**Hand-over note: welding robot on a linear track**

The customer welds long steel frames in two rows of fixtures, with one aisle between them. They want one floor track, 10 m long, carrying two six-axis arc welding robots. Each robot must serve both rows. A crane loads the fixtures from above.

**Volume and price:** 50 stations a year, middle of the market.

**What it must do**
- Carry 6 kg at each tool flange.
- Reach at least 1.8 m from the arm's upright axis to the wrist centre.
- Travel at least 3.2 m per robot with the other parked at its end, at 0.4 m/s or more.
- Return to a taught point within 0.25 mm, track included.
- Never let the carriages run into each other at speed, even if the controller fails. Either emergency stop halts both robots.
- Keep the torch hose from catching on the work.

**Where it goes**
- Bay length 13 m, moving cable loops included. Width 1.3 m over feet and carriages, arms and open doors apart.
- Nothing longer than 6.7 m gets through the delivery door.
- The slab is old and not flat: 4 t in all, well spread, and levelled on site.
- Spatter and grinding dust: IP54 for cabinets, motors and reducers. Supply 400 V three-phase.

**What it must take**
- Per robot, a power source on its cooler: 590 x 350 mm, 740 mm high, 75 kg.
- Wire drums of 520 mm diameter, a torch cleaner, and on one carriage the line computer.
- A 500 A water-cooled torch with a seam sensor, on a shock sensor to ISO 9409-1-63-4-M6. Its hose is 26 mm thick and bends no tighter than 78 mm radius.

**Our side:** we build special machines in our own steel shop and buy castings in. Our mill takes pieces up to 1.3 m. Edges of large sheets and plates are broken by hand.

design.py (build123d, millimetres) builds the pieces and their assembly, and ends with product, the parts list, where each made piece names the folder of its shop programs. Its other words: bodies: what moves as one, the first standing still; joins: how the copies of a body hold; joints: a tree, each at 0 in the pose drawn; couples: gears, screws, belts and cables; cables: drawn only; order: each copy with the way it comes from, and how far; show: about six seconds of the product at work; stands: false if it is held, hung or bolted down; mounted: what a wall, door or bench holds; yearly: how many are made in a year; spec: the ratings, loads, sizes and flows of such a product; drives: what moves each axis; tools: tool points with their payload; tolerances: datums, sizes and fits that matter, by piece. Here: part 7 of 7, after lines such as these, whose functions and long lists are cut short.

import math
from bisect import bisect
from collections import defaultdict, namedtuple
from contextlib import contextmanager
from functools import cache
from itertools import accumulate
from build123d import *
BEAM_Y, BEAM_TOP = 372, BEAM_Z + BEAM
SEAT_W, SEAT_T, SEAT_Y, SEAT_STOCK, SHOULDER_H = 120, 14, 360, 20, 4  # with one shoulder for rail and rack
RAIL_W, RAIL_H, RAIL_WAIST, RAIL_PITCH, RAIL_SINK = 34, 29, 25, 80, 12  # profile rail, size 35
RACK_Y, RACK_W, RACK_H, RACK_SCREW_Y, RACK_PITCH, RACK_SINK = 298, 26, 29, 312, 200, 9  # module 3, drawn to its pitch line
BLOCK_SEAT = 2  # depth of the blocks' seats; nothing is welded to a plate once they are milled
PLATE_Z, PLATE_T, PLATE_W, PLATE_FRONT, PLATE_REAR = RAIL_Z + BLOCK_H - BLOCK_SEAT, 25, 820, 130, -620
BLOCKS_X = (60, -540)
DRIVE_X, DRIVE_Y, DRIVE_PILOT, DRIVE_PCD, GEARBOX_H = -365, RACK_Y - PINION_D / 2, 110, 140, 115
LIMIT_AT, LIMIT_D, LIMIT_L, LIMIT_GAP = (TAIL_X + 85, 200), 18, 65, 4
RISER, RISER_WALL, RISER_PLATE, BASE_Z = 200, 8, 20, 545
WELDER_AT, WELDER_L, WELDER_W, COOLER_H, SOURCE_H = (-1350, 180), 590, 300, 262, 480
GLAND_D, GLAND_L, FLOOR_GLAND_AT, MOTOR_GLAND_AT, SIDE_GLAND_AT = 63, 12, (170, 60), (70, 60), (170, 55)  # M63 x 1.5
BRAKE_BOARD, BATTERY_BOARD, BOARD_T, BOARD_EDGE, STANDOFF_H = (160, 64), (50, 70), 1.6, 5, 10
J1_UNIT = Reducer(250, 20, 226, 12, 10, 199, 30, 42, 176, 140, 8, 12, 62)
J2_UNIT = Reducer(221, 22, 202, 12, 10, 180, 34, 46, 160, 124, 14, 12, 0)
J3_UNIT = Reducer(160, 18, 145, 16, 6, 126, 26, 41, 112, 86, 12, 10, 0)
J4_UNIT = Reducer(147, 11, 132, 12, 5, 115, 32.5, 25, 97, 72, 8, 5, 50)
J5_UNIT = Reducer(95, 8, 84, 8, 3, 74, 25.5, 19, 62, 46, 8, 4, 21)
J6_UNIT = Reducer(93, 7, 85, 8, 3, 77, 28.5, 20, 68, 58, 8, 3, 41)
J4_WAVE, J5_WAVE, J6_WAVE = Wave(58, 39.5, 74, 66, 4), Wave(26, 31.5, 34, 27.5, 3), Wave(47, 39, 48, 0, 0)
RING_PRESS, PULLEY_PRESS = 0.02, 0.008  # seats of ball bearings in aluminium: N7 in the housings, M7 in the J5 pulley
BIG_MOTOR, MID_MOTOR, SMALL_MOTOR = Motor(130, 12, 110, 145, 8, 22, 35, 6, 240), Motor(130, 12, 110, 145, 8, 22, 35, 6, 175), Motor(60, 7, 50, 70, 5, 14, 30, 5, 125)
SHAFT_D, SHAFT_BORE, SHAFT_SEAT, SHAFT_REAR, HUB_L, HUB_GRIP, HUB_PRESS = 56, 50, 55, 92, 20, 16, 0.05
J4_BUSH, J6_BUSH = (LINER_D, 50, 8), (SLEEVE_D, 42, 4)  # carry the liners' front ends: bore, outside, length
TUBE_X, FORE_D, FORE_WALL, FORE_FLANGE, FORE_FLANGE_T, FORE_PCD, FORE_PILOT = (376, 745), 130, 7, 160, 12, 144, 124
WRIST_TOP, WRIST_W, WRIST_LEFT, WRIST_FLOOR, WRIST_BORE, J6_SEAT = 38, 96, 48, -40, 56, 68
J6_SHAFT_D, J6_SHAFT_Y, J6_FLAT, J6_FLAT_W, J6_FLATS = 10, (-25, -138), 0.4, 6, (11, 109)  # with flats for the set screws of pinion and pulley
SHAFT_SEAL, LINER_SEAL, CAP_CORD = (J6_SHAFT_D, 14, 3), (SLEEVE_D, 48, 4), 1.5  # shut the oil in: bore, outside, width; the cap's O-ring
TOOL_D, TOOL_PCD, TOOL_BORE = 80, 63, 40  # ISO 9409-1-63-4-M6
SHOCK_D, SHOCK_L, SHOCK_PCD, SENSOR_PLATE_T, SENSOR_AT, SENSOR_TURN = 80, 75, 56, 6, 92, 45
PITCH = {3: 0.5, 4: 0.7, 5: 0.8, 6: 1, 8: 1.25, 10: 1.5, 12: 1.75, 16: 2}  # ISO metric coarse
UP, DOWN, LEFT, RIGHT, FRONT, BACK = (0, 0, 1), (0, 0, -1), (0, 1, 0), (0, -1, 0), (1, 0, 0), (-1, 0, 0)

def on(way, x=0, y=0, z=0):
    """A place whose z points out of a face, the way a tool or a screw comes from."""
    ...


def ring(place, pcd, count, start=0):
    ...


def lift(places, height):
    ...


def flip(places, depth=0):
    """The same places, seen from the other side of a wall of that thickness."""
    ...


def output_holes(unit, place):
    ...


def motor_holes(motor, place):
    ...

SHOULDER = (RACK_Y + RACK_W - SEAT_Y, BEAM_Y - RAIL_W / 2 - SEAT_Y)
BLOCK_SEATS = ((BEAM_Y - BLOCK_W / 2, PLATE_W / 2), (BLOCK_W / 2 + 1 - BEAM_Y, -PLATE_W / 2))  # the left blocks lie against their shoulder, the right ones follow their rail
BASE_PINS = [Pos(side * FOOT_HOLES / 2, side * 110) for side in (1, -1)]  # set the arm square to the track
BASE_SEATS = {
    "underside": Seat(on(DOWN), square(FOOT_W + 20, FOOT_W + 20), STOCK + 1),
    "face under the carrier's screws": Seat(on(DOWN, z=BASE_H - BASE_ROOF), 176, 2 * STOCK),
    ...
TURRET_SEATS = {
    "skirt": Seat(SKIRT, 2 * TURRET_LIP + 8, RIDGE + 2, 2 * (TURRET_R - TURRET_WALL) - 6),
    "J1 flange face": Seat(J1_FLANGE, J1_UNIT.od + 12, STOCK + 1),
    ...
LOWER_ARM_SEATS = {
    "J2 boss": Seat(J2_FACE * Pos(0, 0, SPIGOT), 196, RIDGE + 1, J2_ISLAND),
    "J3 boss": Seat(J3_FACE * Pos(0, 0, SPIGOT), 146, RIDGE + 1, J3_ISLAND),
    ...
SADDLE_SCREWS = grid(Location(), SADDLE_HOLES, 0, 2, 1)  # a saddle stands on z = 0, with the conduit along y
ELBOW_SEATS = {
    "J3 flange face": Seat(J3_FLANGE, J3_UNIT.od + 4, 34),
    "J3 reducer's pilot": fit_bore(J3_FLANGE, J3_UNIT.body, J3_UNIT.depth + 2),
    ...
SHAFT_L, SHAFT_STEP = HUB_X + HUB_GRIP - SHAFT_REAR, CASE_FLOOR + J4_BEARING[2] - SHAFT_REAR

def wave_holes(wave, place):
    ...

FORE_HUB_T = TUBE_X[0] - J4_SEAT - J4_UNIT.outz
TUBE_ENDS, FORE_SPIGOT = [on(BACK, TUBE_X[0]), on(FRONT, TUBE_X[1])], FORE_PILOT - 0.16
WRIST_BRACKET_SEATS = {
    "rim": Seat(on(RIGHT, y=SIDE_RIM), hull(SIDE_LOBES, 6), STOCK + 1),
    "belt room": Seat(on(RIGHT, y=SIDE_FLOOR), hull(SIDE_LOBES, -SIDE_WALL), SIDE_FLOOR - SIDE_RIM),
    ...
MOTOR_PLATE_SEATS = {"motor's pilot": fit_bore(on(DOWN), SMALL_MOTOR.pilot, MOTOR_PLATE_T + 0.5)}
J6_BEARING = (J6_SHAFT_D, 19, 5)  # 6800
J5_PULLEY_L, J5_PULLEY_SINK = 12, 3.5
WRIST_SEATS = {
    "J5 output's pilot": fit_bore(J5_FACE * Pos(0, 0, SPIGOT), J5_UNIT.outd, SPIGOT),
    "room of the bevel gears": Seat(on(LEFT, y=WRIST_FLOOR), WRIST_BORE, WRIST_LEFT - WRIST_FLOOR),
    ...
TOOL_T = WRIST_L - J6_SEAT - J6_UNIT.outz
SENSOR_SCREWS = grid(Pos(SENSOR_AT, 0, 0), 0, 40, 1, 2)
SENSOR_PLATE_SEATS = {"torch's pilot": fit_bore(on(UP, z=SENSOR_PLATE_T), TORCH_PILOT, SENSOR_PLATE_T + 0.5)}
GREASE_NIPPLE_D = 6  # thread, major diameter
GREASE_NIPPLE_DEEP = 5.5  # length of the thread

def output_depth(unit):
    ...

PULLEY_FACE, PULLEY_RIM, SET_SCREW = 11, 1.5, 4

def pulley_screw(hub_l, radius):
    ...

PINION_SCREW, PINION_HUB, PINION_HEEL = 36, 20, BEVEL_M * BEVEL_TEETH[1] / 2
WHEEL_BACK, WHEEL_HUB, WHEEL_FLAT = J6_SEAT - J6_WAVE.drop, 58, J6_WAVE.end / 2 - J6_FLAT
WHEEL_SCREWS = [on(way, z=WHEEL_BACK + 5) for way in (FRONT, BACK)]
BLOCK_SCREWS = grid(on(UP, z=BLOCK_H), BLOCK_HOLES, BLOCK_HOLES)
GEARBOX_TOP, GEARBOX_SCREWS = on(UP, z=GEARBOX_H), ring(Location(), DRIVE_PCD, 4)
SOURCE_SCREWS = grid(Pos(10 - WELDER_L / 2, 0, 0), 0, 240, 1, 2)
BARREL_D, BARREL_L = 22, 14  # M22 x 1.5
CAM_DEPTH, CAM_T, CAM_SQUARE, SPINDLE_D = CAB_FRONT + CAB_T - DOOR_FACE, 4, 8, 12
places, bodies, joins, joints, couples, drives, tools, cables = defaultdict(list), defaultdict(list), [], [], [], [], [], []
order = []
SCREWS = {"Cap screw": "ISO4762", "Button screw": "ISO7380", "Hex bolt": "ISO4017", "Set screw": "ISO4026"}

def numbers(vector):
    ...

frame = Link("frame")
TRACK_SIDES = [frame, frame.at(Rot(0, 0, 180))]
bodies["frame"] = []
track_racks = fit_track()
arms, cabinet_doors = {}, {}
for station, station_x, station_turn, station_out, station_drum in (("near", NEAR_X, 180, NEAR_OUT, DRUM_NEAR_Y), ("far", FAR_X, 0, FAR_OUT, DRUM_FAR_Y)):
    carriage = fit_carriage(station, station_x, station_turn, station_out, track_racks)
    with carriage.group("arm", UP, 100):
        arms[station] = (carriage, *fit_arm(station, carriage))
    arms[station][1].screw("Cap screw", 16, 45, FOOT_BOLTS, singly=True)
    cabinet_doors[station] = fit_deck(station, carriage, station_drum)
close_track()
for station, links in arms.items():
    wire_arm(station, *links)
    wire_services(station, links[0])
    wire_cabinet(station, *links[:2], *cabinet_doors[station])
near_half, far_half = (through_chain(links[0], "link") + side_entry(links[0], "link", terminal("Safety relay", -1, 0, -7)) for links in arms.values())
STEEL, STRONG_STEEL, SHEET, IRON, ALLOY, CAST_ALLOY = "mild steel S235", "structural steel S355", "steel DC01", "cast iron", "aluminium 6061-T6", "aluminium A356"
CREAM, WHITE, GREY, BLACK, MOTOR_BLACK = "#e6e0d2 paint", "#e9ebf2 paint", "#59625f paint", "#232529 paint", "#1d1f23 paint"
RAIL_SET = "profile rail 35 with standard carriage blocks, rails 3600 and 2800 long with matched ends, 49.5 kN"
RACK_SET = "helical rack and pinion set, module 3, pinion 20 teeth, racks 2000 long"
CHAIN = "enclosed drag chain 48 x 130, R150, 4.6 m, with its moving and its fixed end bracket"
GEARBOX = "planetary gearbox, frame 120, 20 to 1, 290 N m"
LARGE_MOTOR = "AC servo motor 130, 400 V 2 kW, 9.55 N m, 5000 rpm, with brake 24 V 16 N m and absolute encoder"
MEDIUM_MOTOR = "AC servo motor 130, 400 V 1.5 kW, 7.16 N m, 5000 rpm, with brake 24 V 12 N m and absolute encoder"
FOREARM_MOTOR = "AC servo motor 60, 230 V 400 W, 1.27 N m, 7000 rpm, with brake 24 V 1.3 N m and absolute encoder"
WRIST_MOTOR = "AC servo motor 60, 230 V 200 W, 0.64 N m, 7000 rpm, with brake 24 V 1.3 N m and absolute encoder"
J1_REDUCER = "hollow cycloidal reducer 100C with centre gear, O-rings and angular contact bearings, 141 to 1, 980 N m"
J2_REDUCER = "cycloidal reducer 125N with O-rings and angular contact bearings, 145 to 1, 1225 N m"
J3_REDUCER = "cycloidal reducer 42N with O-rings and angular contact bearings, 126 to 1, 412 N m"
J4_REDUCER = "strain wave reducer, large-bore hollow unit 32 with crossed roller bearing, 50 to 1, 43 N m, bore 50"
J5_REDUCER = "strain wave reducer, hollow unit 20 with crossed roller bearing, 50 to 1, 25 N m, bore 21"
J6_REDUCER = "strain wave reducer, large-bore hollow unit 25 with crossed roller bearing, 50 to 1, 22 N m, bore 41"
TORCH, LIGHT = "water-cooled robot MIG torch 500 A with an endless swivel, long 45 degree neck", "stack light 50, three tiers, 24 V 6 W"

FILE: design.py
BLUE_CLEANER, RED_CLEANER = (f"torch cleaning station, {colour}, 6 bar, 24 V" for colour in ("blue", "red"))
HANDLE, WING_LATCH, HINGE = "snap-in swing handle with key lock, cut-out 150 x 25", "quarter-turn wing latch 22 mm with key lock", "surface hinge 46 x 54 with a stop at 90 degrees, die-cast"
COOLER, SOURCE = "torch water cooler 400 V 260 W", "MIG welding power source 400 V, 500 A"
ISOLATOR = "isolator switch for a chassis, 4 poles, 400 V 63 A, with a shaft 6 x 6 to the door"


def made(folder, material, finish):
    return {"folder": folder, "material": material, "finish": finish}


def bought(name, material, finish, grams, tapped=None, **more):
    return {"bought": name, "material": material, "finish": finish, "grams": grams, **({"threads": tapped} if tapped else {}), **more}


def threads(spots, m, depth, male=False, pitch=None):
    return [{"male": male, "d": m, "pitch": pitch or PITCH[m], "from": numbers(p.position), "to": numbers((p * Pos(0, 0, -depth)).position)} for p in spots]


def fine_thread(d, length, male=False, pitch=1.5):
    return [{"male": male, "d": d, "pitch": pitch, "from": [0, 0, 0], "to": [0, 0, -length]}]


BARREL = fine_thread(BARREL_D, BARREL_L, True)
SPINDLE_THREAD = threads([on(DOWN, z=0.2 - CAM_DEPTH - CAM_T)], 6, 9)


def output_threads(unit):
    return threads(output_holes(unit, on(UP, z=unit.outz)), unit.om, output_depth(unit))


def wave_threads(wave):
    return threads(wave_holes(wave, on(DOWN, z=-wave.drop)), wave.m, 6)


def pulley_threads(hub_l, bore, hub):
    return threads([pulley_screw(hub_l, hub / 2)], SET_SCREW, (hub - bore) / 2)


def toleranced(seats, pins=(), faces=()):
    """H7 on pilots and on the seats of seals and pins; a bearing's seat is drawn at the middle of its N7 band."""
    fits = [{"at": numbers((seat.floor * Pos(seat.shape / 2, 0, seat.height / 2)).position), "size": "JS7" if "bearing" in title else "H7", "ra": 1.6} for title, seat in seats.items() if seat.lead]
    return {"general": "ISO 2768-mK", "features": fits + [{"at": numbers(pin.position), "size": "H7", "position": 0.3} for pin in pins] + levelled(0.1, *faces)["features"]}


def banded(*rounds, ra=0.8):
    """Bands on a round piece's diameters, each given by the x and z of a point on it."""
    return {"general": "ISO 2768-mK", "features": [{"at": [r, 0, z], "size": size, "ra": ra} for r, z, size in rounds]}


def levelled(band, *points):
    """Bands on the places of flat faces, each given by a point on it."""
    return {"general": "ISO 2768-mK", "features": [{"at": list(point), "place": band, "ra": 1.6} for point in points]}


def block_faces(x):
    return [(x, side * BEAM_Y, BLOCK_SEAT - PLATE_T) for side in (1, -1)] + [(x, BLOCK_SEATS[0][0], BLOCK_SEAT / 2 - PLATE_T)]


def both(**moves):
    return {f"{side} {axis}": value for side in arms for axis, value in moves.items()}


product = {
    "name": "Twin welding robots on a linear track",
    "yearly": 50,
    "pieces": {
        "Floor plate": made("floor_plate", STEEL, BLACK),
        "Long beam": made("long_beam", STEEL, GREY),
        "Short beam": made("short_beam", STEEL, GREY),
        "Cross beam": made("cross_beam", STEEL, GREY),
        "Beam plug": made("beam_plug", STRONG_STEEL, GREY),
        "Splice flange": made("splice_flange", STEEL, GREY),
        "Tapped splice flange": made("tapped_splice_flange", STEEL, GREY),
        "Rail seat": made("rail_seat", STEEL, GREY),
        "Foot lug": made("foot_lug", STEEL, GREY),
        "Foot gusset": made("foot_gusset", STEEL, GREY),
        "Trough": made("trough", SHEET, GREY),
        "Long cover": made("long_cover", SHEET, WHITE),
        "Short cover": made("short_cover", SHEET, WHITE),
        "Cover strap": made("cover_strap", STEEL, WHITE),
        "End plate": made("end_plate", STRONG_STEEL, WHITE),
        "Stop block": made("stop_block", STEEL, BLACK),
        "Carriage plate": made("carriage_plate", STEEL, BLACK),
        "Tail plate": made("tail_plate", STEEL, BLACK),
        "Deck beam": made("deck_beam", STEEL, BLACK),
        "Deck tie": made("deck_tie", STEEL, BLACK),
        "Deck": made("deck", STEEL, WHITE),
        "Drum seat": made("drum_seat", STEEL, WHITE),
        "Riser foot": made("riser_foot", STEEL, BLACK),
        "Riser column": made("riser_column", STEEL, BLACK),
        "Riser head": made("riser_head", STEEL, BLACK),
        "Riser wing": made("riser_wing", STEEL, BLACK),
        "Riser rib": made("riser_rib", STEEL, BLACK),
        "Cleaner boom": made("cleaner_boom", STEEL, BLACK),
        "Cleaner post": made("cleaner_post", STEEL, BLACK),
        "Cleaner plate": made("cleaner_plate", STEEL, BLACK),
        "Mast": made("mast", STEEL, WHITE),
        "Mast flange": made("mast_flange", STEEL, WHITE),
        "Jib pivot": made("jib_pivot", STEEL, BLACK),
        "Jib hub": made("jib_hub", STEEL, WHITE),
        "Jib": made("jib", STEEL, WHITE),
        "Jib hook": made("jib_hook", STEEL, "zinc steel"),
        "Cabinet shell": made("cabinet_shell", SHEET, WHITE),
        "Cabinet floor": made("cabinet_floor", STEEL, WHITE),
        "Cabinet roof": made("cabinet_roof", STEEL, WHITE),
        "Cable duct": made("cable_duct", SHEET, WHITE),
        "Cabinet door": made("cabinet_door", SHEET, WHITE),
        "Rear panel": made("rear_panel", SHEET, WHITE),
        "Cabinet chassis": made("cabinet_chassis", STEEL, WHITE),
        "Brake board": made("brake_board", "FR4", "green plastic"),
        "Battery board": made("battery_board", "FR4", "green plastic"),
        "Base": made("base", IRON, BLACK),
        "Socket plate": made("socket_plate", STEEL, BLACK),
        "Turret": made("turret", IRON, CREAM),
        "Hood": made("hood", "PA12", "black plastic"),
        "Harness outlet": made("harness_outlet", "PA12", "black plastic"),

        "Lower arm": made("lower_arm", CAST_ALLOY, CREAM),
        "Harness guard": made("harness_guard", SHEET, BLACK),
        "Elbow housing": made("elbow_housing", CAST_ALLOY, CREAM),
        "J4 belt cover": made("j4_belt_cover", ALLOY, CREAM),
        "J4 liner": made("j4_liner", "stainless steel 304", "stainless steel"),
        "J4 shaft": made("j4_shaft", "steel C45", "blackened steel"),
        "J4 shaft hub": made("j4_shaft_hub", "steel C45", "blackened steel"),
        "Feeder bracket": made("feeder_bracket", STEEL, BLACK),
        "Forearm hub": made("forearm_hub", ALLOY, CREAM),
        "Forearm tube": made("forearm_tube", CAST_ALLOY, CREAM),
        "Wrist bracket": made("wrist_bracket", CAST_ALLOY, CREAM),
        "Side cover": made("side_cover", ALLOY, CREAM),
        "Motor plate": made("motor_plate", ALLOY, "aluminium"),
        "J5 pulley": made("j5_pulley", ALLOY, "aluminium"),
        "J6 shaft": made("j6_shaft", "steel C45", "ground steel"),
        "Wrist housing": made("wrist_housing", ALLOY, CREAM),
        "Wrist cap": made("wrist_cap", ALLOY, CREAM),
        "J6 liner": made("j6_liner", "stainless steel 304", "stainless steel"),
        "Tool flange": made("tool_flange", "steel C45", "blackened steel"),
        "Sensor plate": made("sensor_plate", ALLOY, BLACK),
        "Limit flag": made("limit_flag", STEEL, GREY),
        "Buffer bar": made("buffer_bar", STEEL, BLACK),
        "Mast pad": made("mast_pad", STEEL, BLACK),
        "Cabinet front": made("cabinet_front", SHEET, WHITE),
        "Door collar": made("door_collar", SHEET, WHITE),
        "Control door collar": made("control_door_collar", SHEET, WHITE),
        "Control door": made("control_door", SHEET, WHITE),
        "J4 spacer": made("j4_spacer", "stainless steel 304", "stainless steel"),
        "J6 spacer": made("j6_spacer", "stainless steel 304", "stainless steel"),
        "Nut ring": made("nut_ring", STEEL, "blackened steel"),
        "Jack lug": made("jack_lug", STEEL, "blackened steel"),
        "Exhaust flue": made("exhaust_flue", SHEET, WHITE),
        "Deck kerb": made("deck_kerb", STEEL, WHITE),
        "Short rail seat": made("short_rail_seat", STEEL, GREY),
        "Near short beam": made("near_short_beam", STEEL, GREY),
        "Trough extension": made("trough_extension", SHEET, GREY),
        "Trough leg": made("trough_leg", STEEL, GREY),
        "Chain shoe": made("chain_shoe", "PA12", "black plastic"),
        "Buffer strap": made("buffer_strap", STEEL, BLACK),
        "Harness bracket": made("harness_bracket", STEEL, BLACK),
        "Hose guide": made("hose_guide", "PA12", "black plastic"),
        "Plate shoe": made("plate_shoe", "PA12", "black plastic"),
        "Seat bed": bought("steel-filled epoxy bedding putty for guideways, 0.4 litre", "epoxy", "dark grey plastic", 620),
        "Short seat bed": bought("steel-filled epoxy bedding putty for guideways, 0.26 litre", "epoxy", "dark grey plastic", 410),
        "Frame shim": bought("slotted machinery shims 50 x 50, slot 13, a pack of 2 mm in steps of 0.05", "stainless steel", "stainless steel", 33),
        "Rail": bought(RAIL_SET, "bearing steel", "ground steel", 22700),
        "Short rail": bought(RAIL_SET, "bearing steel", "ground steel", 17600),
        "Rail block": bought(RAIL_SET, "bearing steel", "ground steel", 1450, threads(BLOCK_SCREWS, 8, 12)),
        "Rack": bought(RACK_SET, "steel C45", "blackened steel", 11600),
        "Pinion": bought(RACK_SET, "alloy steel", "bright steel", 550),
        "Felt wheel": bought("felt oiling wheel 40 on a steel axle M8", "steel", "#b0322c plastic", 90, threads([Pos(0, 0, -8)], 8, PLATE_T - 8, True)),
        "End buffer": bought("polyurethane buffer 50 x 36, M8 stud", "rubber", "#b8a03c rubber", 90, threads([Location()], 8, 10, True)),
        "J1 stop pin": bought("parallel pin 25 m6 x 160, ISO 2338, unhardened stainless steel A4", "stainless steel", "stainless steel", 620),
        "Dowel pin": bought("hardened dowel pin 12 m6 x 32, ISO 8734", "bearing steel", "ground steel", 28),
        "J1 stop sleeve": bought("polyurethane bush 32 x 30, 2% under size for a 25 pin, 90 Shore A", "rubber", "#b8a03c rubber", 12),
        "Drag chain": bought(CHAIN, "PA6-GF30", "black plastic", 12000),
        "Drag chain anchor": bought(CHAIN, "steel", "zinc steel", 280),
        "Clinch nut M4": {"bought": "CLINCH M4"},
        "Clinch nut M5": {"bought": "CLINCH M5"},
        "Clinch nut M6": {"bought": "CLINCH M6"},
        "Washer M4": {"bought": "ISO7089 M4"},
        "Washer M6": {"bought": "ISO7089 M6"},
        "Washer M10": {"bought": "ISO7089 M10"},
        "Washer M12": {"bought": "ISO7089 M12"},
        "Nut M6": {"bought": "ISO4032 M6"},
        "Nut M8": {"bought": "ISO4032 M8"},
        "Earth stud": bought("weld stud M6 x 16, ISO 13918 PT, steel 4.8, copper plated", STEEL, "copper plated steel", 3, threads([on(UP, z=16)], 6, 14, True)),
        "Ring terminal": bought("bare ring terminal 10 mm2, M6", "copper, tinned", "tin", 3.6),
        "Grease nipple": bought("grease nipple M6, DIN 71412 A, straight", "zinc steel", "zinc steel", 3.1, threads([Location()], GREASE_NIPPLE_D, GREASE_NIPPLE_DEEP, True)),
        "Bonded seal": bought("bonded seal M6, 6.7 x 11 x 1, nitrile, 400 bar", "steel", "zinc steel", 0.3),
        "Hole plug": bought("ribbed plug for a 16 hole", "LDPE", "black plastic", 2),
        "Sight cap": bought("ribbed plug with an oval head, 55 x 38, for a 20 hole", "rubber", "black rubber", 9),
        "Lead seal": bought("slit foam seal for four leads, 105 x 18 x 6", "foam", "black rubber", 2),
        "Limit switch": bought("inductive limit switch M18 x 1, 24 V, senses 8 mm", "brass", "nickel", 60, threads([on(UP, z=LIMIT_L)], LIMIT_D, LIMIT_L, True, 1)),
        "Limit switch nut": bought("lock nut M18 x 1", "brass", "nickel", 8, fine_thread(LIMIT_D, 4, pitch=1)),
        "Lead grommet": bought("grommet for a 60 hole in a 4 wall", "rubber EPDM", "black rubber", 11),
        "Air grommet": bought("grommet for an 18 hole in a 4 wall", "rubber EPDM", "black rubber", 2),
        "Hood grommet": bought("grommet for a 26 hole in a 3 wall", "rubber EPDM", "black rubber", 3),
        "Conduit fitting": bought("snap-in fitting for corrugated conduit NW 26, for a 32 hole in a 3 wall", "PA6", "black plastic", 14),
        "Conduit saddle": bought("saddle for corrugated conduit NW 26, with two M5 inserts", "PA6", "black plastic", 22, threads(flip(SADDLE_SCREWS), 5, 12)),
        "Lead guide": bought("cable tie 7.6 x 450 with a clip-on guide eye 14", "PA6", "white plastic", 9),
        "Jib cap": bought("ribbed plug for a 27 tube", "LDPE", "white plastic", 4),
        "Track gearbox case": bought(GEARBOX, "alloy steel", "#7a1f26 paint", 6200, threads(motor_holes(BIG_MOTOR, GEARBOX_TOP), 8, 16)),
        "Track gearbox output": bought(GEARBOX, "alloy steel", "bright steel", 2300),
        "Track gearbox input": bought(GEARBOX, "alloy steel", "bright steel", 220),
        "Grease pump": bought("lubrication pump 24 V 30 W with a 1 litre tank", "PA6-GF30", "#7a1f2e plastic", 2400),
        "Large motor case": bought(LARGE_MOTOR, "aluminium", MOTOR_BLACK, 7400),
        "Large motor rotor": bought(LARGE_MOTOR, "steel", "bright steel", 3100, threads([on(DOWN, z=-BIG_MOTOR.out)], 6, 14)),
        "Medium motor case": bought(MEDIUM_MOTOR, "aluminium", MOTOR_BLACK, 5600),
        "Medium motor rotor": bought(MEDIUM_MOTOR, "steel", "bright steel", 2200, threads([on(DOWN, z=-MID_MOTOR.out)], 6, 14)),
        "Small motor case": bought(WRIST_MOTOR, "aluminium", MOTOR_BLACK, 1000),
        "Small motor rotor": bought(WRIST_MOTOR, "steel", "bright steel", 400),
        "J4 motor case": bought(FOREARM_MOTOR, "aluminium", MOTOR_BLACK, 1250),
        "J4 motor rotor": bought(FOREARM_MOTOR, "steel", "bright steel", 550),
        "J1 reducer case": bought(J1_REDUCER, "alloy steel", "grey steel", 11500),
        "J1 reducer carrier": bought(J1_REDUCER, "alloy steel", "bright steel", 6200, output_threads(J1_UNIT)),
        "J1 centre gear": bought(J1_REDUCER, "alloy steel", "bright steel", 1900),
        "J1 input gear": bought(J1_REDUCER, "alloy steel", "bright steel", 160),
        "J2 reducer case": bought(J2_REDUCER, "alloy steel", "grey steel", 8200),
        "J2 reducer carrier": bought(J2_REDUCER, "alloy steel", "bright steel", 5700, output_threads(J2_UNIT)),
        "J2 input gear": bought(J2_REDUCER, "alloy steel", "bright steel", 500),
        "J3 reducer case": bought(J3_REDUCER, "alloy steel", "grey steel", 3700),
        "J3 reducer carrier": bought(J3_REDUCER, "alloy steel", "bright steel", 2600, output_threads(J3_UNIT)),
        "J3 input gear": bought(J3_REDUCER, "alloy steel", "bright steel", 350),
        "Shaft seal": bought("radial shaft seal 35 x 52 x 7, DIN 3760", "rubber NBR", "black rubber", 14),
        "Pipe seal": bought("radial shaft seal 68 x 85 x 8, DIN 3760", "rubber NBR", "black rubber", 32),
        "J6 shaft seal": bought("sealing ring G 10 x 14 x 3", "rubber NBR", "black rubber", 1),
        "J6 liner seal": bought("sealing ring G 38 x 48 x 4", "rubber NBR", "black rubber", 5),
        "Cap O-ring": {"bought": f"ORING {WRIST_BORE}x{CAP_CORD}"},
        "J4 liner bush": bought("plain bush 45 x 50 x 8, dry-running polymer", "acetal (POM)", "dark grey plastic", 4),
        "J6 liner bush": bought("plain bush 38 x 42 x 4, dry-running polymer", "acetal (POM)", "dark grey plastic", 1.4),
        "J4 reducer case": bought(J4_REDUCER, "alloy steel", "grey steel", 2900),
        "J4 reducer output": bought(J4_REDUCER, "bearing steel", "bright steel", 800, output_threads(J4_UNIT)),
        "J4 wave generator": bought(J4_REDUCER, "alloy steel", "bright steel", 400, wave_threads(J4_WAVE)),
        "J5 reducer case": bought(J5_REDUCER, "alloy steel", "grey steel", 940),
        "J5 reducer output": bought(J5_REDUCER, "bearing steel", "bright steel", 280, output_threads(J5_UNIT)),
        "J5 wave generator": bought(J5_REDUCER, "alloy steel", "bright steel", 120, wave_threads(J5_WAVE)),
        "J6 reducer case": bought(J6_REDUCER, "alloy steel", "grey steel", 850),
        "J6 reducer output": bought(J6_REDUCER, "bearing steel", "bright steel", 260, output_threads(J6_UNIT)),
        "J6 wave generator": bought(J6_REDUCER, "alloy steel", "bright steel", 190),
        "J4 bearing outer ring": bought("ball bearing 6811 2RZ, 55 x 72 x 9", "bearing steel", "bright steel", 55),
        "J4 bearing inner ring": bought("ball bearing 6811 2RZ, 55 x 72 x 9", "bearing steel", "bright steel", 28),
        "J6 bearing outer ring": bought("ball bearing 6800 2RS, 10 x 19 x 5", "bearing steel", "bright steel", 4),
        "J6 bearing inner ring": bought("ball bearing 6800 2RS, 10 x 19 x 5", "bearing steel", "bright steel", 2),
        "J4 motor pulley": bought("timing pulley HTD 5M, 32 teeth, no flanges, bore 14 with keyway", "aluminium", "aluminium", 70, pulley_threads(8, SMALL_MOTOR.shaft, 26)),
        "J4 shaft pulley": bought("timing pulley HTD 5M, 48 teeth, bore 55", "aluminium", "aluminium", 100, pulley_threads(8, SHAFT_SEAT, 67)),
        "J5 motor pulley": bought("timing pulley HTD 5M, 20 teeth, bore 14 with keyway", "aluminium", "aluminium", 28, pulley_threads(8, SMALL_MOTOR.shaft, 24)),
        "J6 motor pulley": bought("timing pulley HTD 5M, 20 teeth, long hub, bore 14 with keyway", "aluminium", "aluminium", 40, pulley_threads(24, SMALL_MOTOR.shaft, 24)),
        "J6 shaft pulley": bought("timing pulley HTD 5M, 20 teeth, no flanges, bore 10", "aluminium", "aluminium", 30, pulley_threads(8, J6_SHAFT_D, 22)),
        "J4 belt": bought("timing belt HTD 5M, 9 wide, endless, 450 long", "rubber", "black rubber", 14, flexible=True),
        "J5 belt": bought("timing belt HTD 5M, 9 wide, endless, 600 long", "rubber", "black rubber", 21, flexible=True),
        "J6 belt": bought("timing belt HTD 5M, 9 wide, endless, 700 long", "rubber", "black rubber", 24, flexible=True),
        "Bevel pinion": bought("hardened and ground spiral bevel gear, left hand, module 2, 24 teeth, bore 10", "alloy steel", "ground steel", 95, threads([on(BACK, -PINION_HUB / 2, 0, PINION_SCREW)], SET_SCREW, (PINION_HUB - J6_SHAFT_D) / 2)),
        "Bevel wheel": bought("hardened and ground spiral bevel gear, right hand, module 2, 30 teeth, bore 41", "alloy steel", "ground steel", 150, threads(lift(WHEEL_SCREWS, WHEEL_HUB / 2), SET_SCREW, (WHEEL_HUB - J6_WAVE.end) / 2)),
        "Pinion shim": bought("shim ring 10 x 12.5, 0.5 thick, chosen from 0.2 to 0.8 in steps of 0.05", "steel", "bright steel", 0.2),
        "Wheel shim": bought("shim ring 41 x 48, 0.5 thick, chosen from 0.2 to 0.8 in steps of 0.05", "steel", "bright steel", 1.9),
        "Shock sensor": bought("hollow torch shock sensor with switch, 24 V, bore 36, flange ISO 9409-1-63-4-M6", "aluminium", "aluminium", 750, threads(ring(on(UP, z=SHOCK_L), SHOCK_PCD, 4), 5, 10)),
        "Torch body": bought(TORCH, "PA6-GF30", "black plastic", 450),
        "Torch swivel": bought(TORCH, "brass", "brass", 300),
        "Torch nut": bought(TORCH, "aluminium", "#8e2a36 paint", 70),
        "Torch neck": bought(TORCH, "stainless steel", "stainless steel", 620),
        "Torch nozzle": bought(TORCH, "copper", "#6b5a52 paint", 110),
        "Seam sensor": bought("laser seam sensor 24 V 8 W", "aluminium", BLACK, 650, threads(flip(SENSOR_SCREWS), 5, 10)),
        "Wire feeder": bought("robot wire feeder, four rolls, 24 V 90 W", "PA6-GF30", "#26282d plastic", 6000),
        "In-line feeder": bought("in-line wire feeder, 24 V 60 W", "PA6-GF30", "#26282d plastic", 2200),
        "Cooler": bought(COOLER, "steel", "#33363c paint", 19000),
        "Cooler trim": bought(COOLER, "steel", "#b8353c paint", 3000, threads(lift(SOURCE_SCREWS, COOLER_H), 6, 14)),
        "Power source": bought(SOURCE, "steel", "#33363c paint", 50000),
        "Power source trim": bought(SOURCE, "ABS V0", "#b8353c plastic", 2500),
        "Line computer": bought("industrial computer in a floor enclosure, 230 V 300 W", "steel", WHITE, 24000),
        "Near cleaner frame": bought(BLUE_CLEANER, "steel", "#1c6fb4 paint", 8500),
        "Near cleaner works": bought(BLUE_CLEANER, "aluminium", "#a9adb0 paint", 5300),
        "Far cleaner frame": bought(RED_CLEANER, "steel", "#b02434 paint", 8500),
        "Far cleaner works": bought(RED_CLEANER, "aluminium", "#a9adb0 paint", 5300),
        "Air unit": bought("filter regulator and oiler G1/4 with gauge, and a monitored two-channel dump valve 24 V", "aluminium", "aluminium", 950),
        "Spring balancer": bought("spring balancer 1.5 to 3 kg with an eye", "steel", "#e08a3c paint", 650),
        "Work clamp": bought("screw clamp for the work's return, 500 A", "brass", "brass", 850),
        "Arm plug": bought("heavy-duty socket and hood, size 16 B, keyed, modular: 9 poles 40 A and 12 poles 10 A at 830 V, 36 screened signal poles 4 A", "aluminium", "#8d9094 paint", 620),
        "Large servo drive": bought("servo drive 400 V 2 kW, 8 A, 24 A peak, safe torque off", "aluminium", "#3a3d42 plastic", 2300),
        "Small servo drive": bought("servo drive 230 V 400 W, 2.8 A, 9 A peak, safe torque off", "aluminium", "#3a3d42 plastic", 900),
        "Motion controller": bought("robot motion controller with I/O, 24 V 30 W", "aluminium", "#8d9094 paint", 1400),
        "Power supply": bought("power supply 230 V to 24 V 20 A", "aluminium", "aluminium", 1300),
        "Mains filter": bought("mains filter 3 x 400 V 25 A", "aluminium", "aluminium", 1200),
        "Braking resistor": bought("braking resistor 50 ohm 300 W with thermal switch", "aluminium", "aluminium", 750),
        "Fuse module": bought("electronic fuse module 24 V, eight channels, 1 to 6 A", "PA6-GF30 V0", "light grey plastic", 420),
        "Range sensor": bought("laser anti-collision sensor 24 V 2 W, 0.2 to 8 m, two self-tested switching outputs", "zinc", BLACK, 140),
        "Range target": bought("self-adhesive reflector 60 x 70", "PC", "#b8babd plastic", 5),
        "Cell box": bought("socket box for pendant, gate switch, outside emergency stops and reset, two channels, 24 V", "aluminium", "#8d9094 paint", 1300),
        "Reset station": bought("push-button station with one lit blue reset button, 24 V", "PC-ABS", "#a9a9ae plastic", 180),
        "Teach pendant": bought("teach pendant 24 V 12 W with emergency stop, enabling switch and key switch", "PC-ABS", "#3a3d42 plastic", 1300),
        "Top-hat rail": bought("top-hat rail 35 x 7.5, EN 60715, 440 long", "steel", "zinc steel", 150),
        "Source breaker": bought("circuit breaker, 3 poles, C40", "PA6-GF30 V0", "light grey plastic", 360),
        "Drive breaker": bought("circuit breaker, 3 poles, C25", "PA6-GF30 V0", "light grey plastic", 360),
        "Wrist breaker": bought("circuit breaker, 2 poles, C10", "PA6-GF30 V0", "light grey plastic", 240),
        "Supply breaker": bought("circuit breaker, 2 poles, C6", "PA6-GF30 V0", "light grey plastic", 240),
        "Contactor": bought("contactor 400 V 25 A with mirror contact, coil 24 V", "PA6-GF30 V0", "#3a3d42 plastic", 480),
        "Safety relay": bought("configurable two-channel safety relay 24 V, 20 inputs, 4 output pairs 6 A", "PA6-GF30 V0", "yellow plastic", 340),
        "Safety output module": bought("extension of the safety relay 24 V, 8 inputs, 2 output pairs 2 A", "PA6-GF30 V0", "yellow plastic", 180),
        "Terminal block": bought("distribution terminal block, 4 poles 80 A, 16 mm2 in and three times 10 mm2 out, with earth bar", "PA6-GF30 V0", "grey plastic", 300),
        "Standoff": bought("hexagon standoff M3 x 10, male and female", "brass", "brass", 2, threads([Location()], 3, 6, True) + threads([on(UP, z=STANDOFF_H)], 3, 7)),
        "Filter fan": bought("filter fan 24 V 12 W, 100 m3/h, cut-out 124", "ABS V0", "#a9a9ae plastic", 480),
        "Exhaust filter": bought("exhaust filter, cut-out 124", "ABS V0", "#dcdde2 plastic", 160),
        "Near floor gland": bought("multi-cable gland M63 x 1.5, insert pierced for 9 leads", "PA6", "black plastic", 140, fine_thread(GLAND_D, GLAND_L, True)),
        "Far floor gland": bought("multi-cable gland M63 x 1.5, insert pierced for 7 signal leads", "PA6", "black plastic", 140, fine_thread(GLAND_D, GLAND_L, True)),
        "Motor gland": bought("multi-cable gland M63 x 1.5, insert pierced for 7 motor leads", "PA6", "black plastic", 140, fine_thread(GLAND_D, GLAND_L, True)),
        "Side gland": bought("multi-cable gland M63 x 1.5, insert pierced for 7 leads", "PA6", "black plastic", 140, fine_thread(GLAND_D, GLAND_L, True)),
        "Gland nut": bought("lock nut M63 x 1.5", "PA6", "black plastic", 20, fine_thread(GLAND_D, 6)),
        "Eye bolt M8": bought("eye bolt DIN 580 M8", "steel", "zinc steel", 60, threads([Location()], 8, 12.8, True)),
        "Eye bolt M12": bought("eye bolt DIN 580 M12", "steel", "zinc steel", 180, threads([Location()], 12, 19.2, True)),
        "Buzzer": bought("flashing buzzer 22 mm, 24 V", "PC", "#d8404c plastic", 45, BARREL),
        "Barrel nut": bought("lock nut M22 x 1.5", "PA6", "black plastic", 3, fine_thread(BARREL_D, 6)),
        "Stack light stem": bought(LIGHT, "aluminium", WHITE, 170),
        "Green light": bought(LIGHT, "PC", "#12805a plastic", 40),
        "Amber light": bought(LIGHT, "PC", "#e07a22 plastic", 40),
        "Red light": bought(LIGHT, "PC", "#c02438 plastic", 40),
        "Panel latch": bought("snap-in slide latch, cut-out 76 x 22", "PA6", "black plastic", 25),
        "Swing handle": bought(HANDLE, "PA6-GF30", "black plastic", 90),
        "Swing handle lever": bought(HANDLE, "zinc", "black plastic", 90, SPINDLE_THREAD),
        "Wing latch": bought(WING_LATCH, "zinc", BLACK, 50, fine_thread(BARREL_D, CAM_DEPTH - 0.1, True)),
        "Wing knob": bought(WING_LATCH, "zinc", BLACK, 50, SPINDLE_THREAD),
        "Door cam": bought("latch cam 32, square 8", "steel", "zinc steel", 20),
        "Control door cam": bought("latch cam 54, square 8", "steel", "zinc steel", 32),
        "Hinge wall leaf": bought(HINGE, "zinc", BLACK, 65),
        "Hinge door leaf": bought(HINGE, "zinc", BLACK, 45),
        "Door gasket": bought("self-adhesive EPDM foam gasket 14 x 6, 2.3 m, drawn squeezed to 4", "foam", "black rubber", 28),
        "Control door gasket": bought("self-adhesive EPDM foam gasket 14 x 6, 1.6 m, drawn squeezed to 4", "foam", "black rubber", 20),
        "Panel gasket": bought("self-adhesive EPDM foam gasket 12 x 3, 2.4 m, drawn squeezed to 2", "foam", "black rubber", 13),
        "Isolator": bought("isolator handle 22 mm with door interlock, for a padlock", "PA6-GF30 V0", "#c8502c plastic", 90, BARREL),
        "Isolator contacts": bought(ISOLATOR, "PA6-GF30 V0", "grey plastic", 320),
        "Isolator shaft": bought(ISOLATOR, "steel", "zinc steel", 75),
        "Contact block": bought("contact block with nut 22 mm, two contacts, 24 V 3 A", "PA6-GF30 V0", "grey plastic", 25, fine_thread(BARREL_D, BARREL_L)),
        "Emergency stop": bought("emergency stop button 22 mm", "PA6-GF30 V0", "red plastic", 60, BARREL),
        "Start button": bought("push button 22 mm, green", "PA6-GF30 V0", "#12805a plastic", 20, BARREL),
        "Stop button": bought("push button 22 mm, red", "PA6-GF30 V0", "red plastic", 20, BARREL),
        "Selector": bought("selector switch 22 mm, two positions", "PA6-GF30 V0", "black plastic", 25, BARREL),
        **{name: {"bought": f"{standard} {name.split()[2].strip(',')}"} for name in places for kind, standard in SCREWS.items() if name.startswith(kind)},
    },
    "bodies": dict(bodies),
    "joins": joins,
    "joints": joints,
    "couples": couples,
    "drives": drives,
    "tools": tools,
    # Each carriage: 3 x 400 V with neutral and earth, 50 A, 10 mm2, from the floor lead through the drag chain to the isolator on the chassis, and on to the terminals; from there
    #   - breaker C40 and 6 mm2 to the power source and its cooler. Current (120 mm2, dry, for 500 A), gas and water go to the feeder and on to the torch, and the current
    #     comes back by the work clamp (120 mm2). The power source drives the feeder (24 V, 4 A) through the feeder's own lead, and takes its orders from the
    #     controller by the weld control lead. The wire comes through a conduit from a drum on its seat, which stands empty;
    #   - breaker C25, 4 mm2, filter and two contactors in series to four drives of 400 V, 8 A, 24 A peak (track, J1, J2, J3), which share the braking
    #     resistor, and through breaker C10 and 1.5 mm2 to three of 230 V, 2.8 A, 9 A peak (J4, J5, J6). One bus lead links the controller and all seven;
    #   - breaker C6 and 1.5 mm2 to the near carriage's line computer and to the supply of 24 V 20 A. That feeds only the fuse module (4 mm2), whose channels are: brakes 6 A;
    #     controller and drives' logic 4 A; pump 2 A; cleaner and dump valve 2 A; safety relay and pendant 2 A; fan 1 A; lamps 1 A; sensors, buttons and buzzer 1 A.
    # Each drive has one hybrid lead to the arm's plug, and two from there to its motor: power with brake (1.5 mm2 on the large motors, 0.5 on the small), and encoder. In the arm's
    # plug, J1 to J3 take the 40 A poles, J4 to J6 nine of the 10 A poles, brakes and encoders the 36 signal poles, and earth the frame. One battery
    # board behind that plug keeps the count of the arm's encoders, and one in the cabinet the track's. The brake board switches the seven brakes
    # (24 V, 0.9 A at most), which are fed through the safety relay, and the stack light, which has its own inlet and stays lit after a stop.
    # The inputs of the safety relay and its extension, in two channels: both cabinets' emergency stops; from the cell box, the pendant's stop and enabling switch, the fence's
    # stops and the gate's switch; and the two range sensors, its own and, by the link, the other carriage's. Each watches the target on the other riser,
    # slows both carriages at 3.2 m and stops them 100 before the buffers. In one channel: the limit switch, the resistor's thermal switch, each contactor's mirror contact,
    # the dump valve's monitor, and the reset button outside the fence. After any stop the outputs stay off until that button is pressed and let go with both contactors open;
    # only then does Start work. The outputs: both contactors, each drive's safe torque off, the brakes' feed, the power source's stop input, and, on the extension,
    # the dump valve, which vents the cleaner, and the supply of the controller's outputs to the cleaner. With the pendant's key turned and its enabling switch held, the relay
    # passes over limit switch and range sensors, so that the carriage creeps clear, or feeds the brakes alone, so that one axis can be freed by hand.
    # The shock sensor's contact shares the seam sensor's lead, which runs to the controller. Only 24 V goes to a door; both doors lock by key, and the control door opens only with the isolator off.
    # Cabinet, doors, carriage and track have an earth stud each. Cores are drawn as one cable, and the lamps' leads as one
    "cables": cables,
    "order": order,
    "tolerances": {name: toleranced(seats) for name, seats in (("Turret", TURRET_SEATS), ("Lower arm", LOWER_ARM_SEATS), ("Elbow housing", ELBOW_SEATS), ("Wrist bracket", WRIST_BRACKET_SEATS),
                                                               ("Motor plate", MOTOR_PLATE_SEATS), ("Sensor plate", SENSOR_PLATE_SEATS))}
    | {"J6 shaft": banded((J6_SHAFT_D / 2, 18, "js5")),  # a bearing's bore is made a little under size, which presses it on, but is drawn to size
       "J4 shaft": banded((SHAFT_SEAT / 2, SHAFT_STEP - 3, "js6"), (SHAFT_SEAT / 2 + HUB_PRESS / 2, SHAFT_L - 8, "js6")),
       "J4 shaft hub": banded((SHAFT_SEAT / 2, 8, "H6"), (J4_WAVE.end / 2, HUB_L + 1, "H7")),
       "J5 pulley": banded((J5_WAVE.end / 2, -1, "H7"), ((J6_BEARING[1] - PULLEY_PRESS) / 2, J5_PULLEY_L - 2, "JS7"), ra=1.6),
       "Forearm hub": banded((J4_UNIT.outd / 2, -1, "H7"), (FORE_PILOT / 2, FORE_HUB_T - 2, "H8"), (J4_BUSH[1] / 2, 4, "H7"), ra=1.6),
       "Forearm tube": banded((TUBE_X[0] - 1.5, FORE_SPIGOT / 2, "h8"), (TUBE_X[1] + 1.5, FORE_SPIGOT / 2, "h8"), ra=1.6),
       "Tool flange": banded((J6_UNIT.outd / 2, -1, "H7"), (LINER_SEAL[1] / 2, 2, "H8"), (J6_BUSH[1] / 2, LINER_SEAL[2] + 2, "H7"), (TOOL_BORE / 2, TOOL_T - 3, "H7"), (TOOL_PCD / 2, TOOL_T - 3, "H7"), (-TOOL_D / 2, TOOL_T - 3, "h8"), ra=1.6),
       "Wrist housing": toleranced(WRIST_SEATS, faces=[(J6_SEAT, 0, J6_UNIT.body / 2 + 2), (J6_BEARING[1] / 2 - 1, WRIST_FLOOR - J6_BEARING[2], 0)]),  # the two faces that set the bevels' mesh
       "Base": toleranced(BASE_SEATS, lift(BASE_PINS[:1], 6)),
       "Riser head": toleranced({}, lift(BASE_PINS, -RISER_PLATE / 2)),
       **dict.fromkeys(("Rail seat", "Short rail seat"), levelled(0.02, *((RAIL_PITCH / 4, y - SEAT_Y, 0) for y in (BEAM_Y, RACK_SCREW_Y)), *((0, y, SHOULDER_H / 2) for y in SHOULDER))),
       "Carriage plate": levelled(0.06, *block_faces(BLOCKS_X[0]), *((DRIVE_X + u * DRIVE_PILOT / 2, v * DRIVE_Y, -7) for u in (1, -1) for v in (1, -1))),
       "Tail plate": levelled(0.06, *block_faces(0)),  # size 35 guides, 744 apart, bear 0.2 between their heights
       "together": [["Splice flange", "Tapped splice flange"]]},
    "stands": False,
    "mounted": [f"Floor plate-{k + 1}" for k in range(len(places["Floor plate"]))],
    "show": [
        {"move": both(J1=90, J2=35, J3=-10, J4=20, J5=-30, J6=90), "seconds": 1.5},
        {"move": both(track=700), "seconds": 2, "steady": True},
        {"move": both(J1=-85, J2=20, J3=5, J4=-20, J5=-20, J6=-90), "seconds": 1.5},
        {"move": both(track=0, J1=0, J2=0, J3=0, J4=0, J5=0, J6=0), "seconds": 1.5},
    ],
    "spec": {"grams": 3300000, "volts": 400, "ip": 54},
}
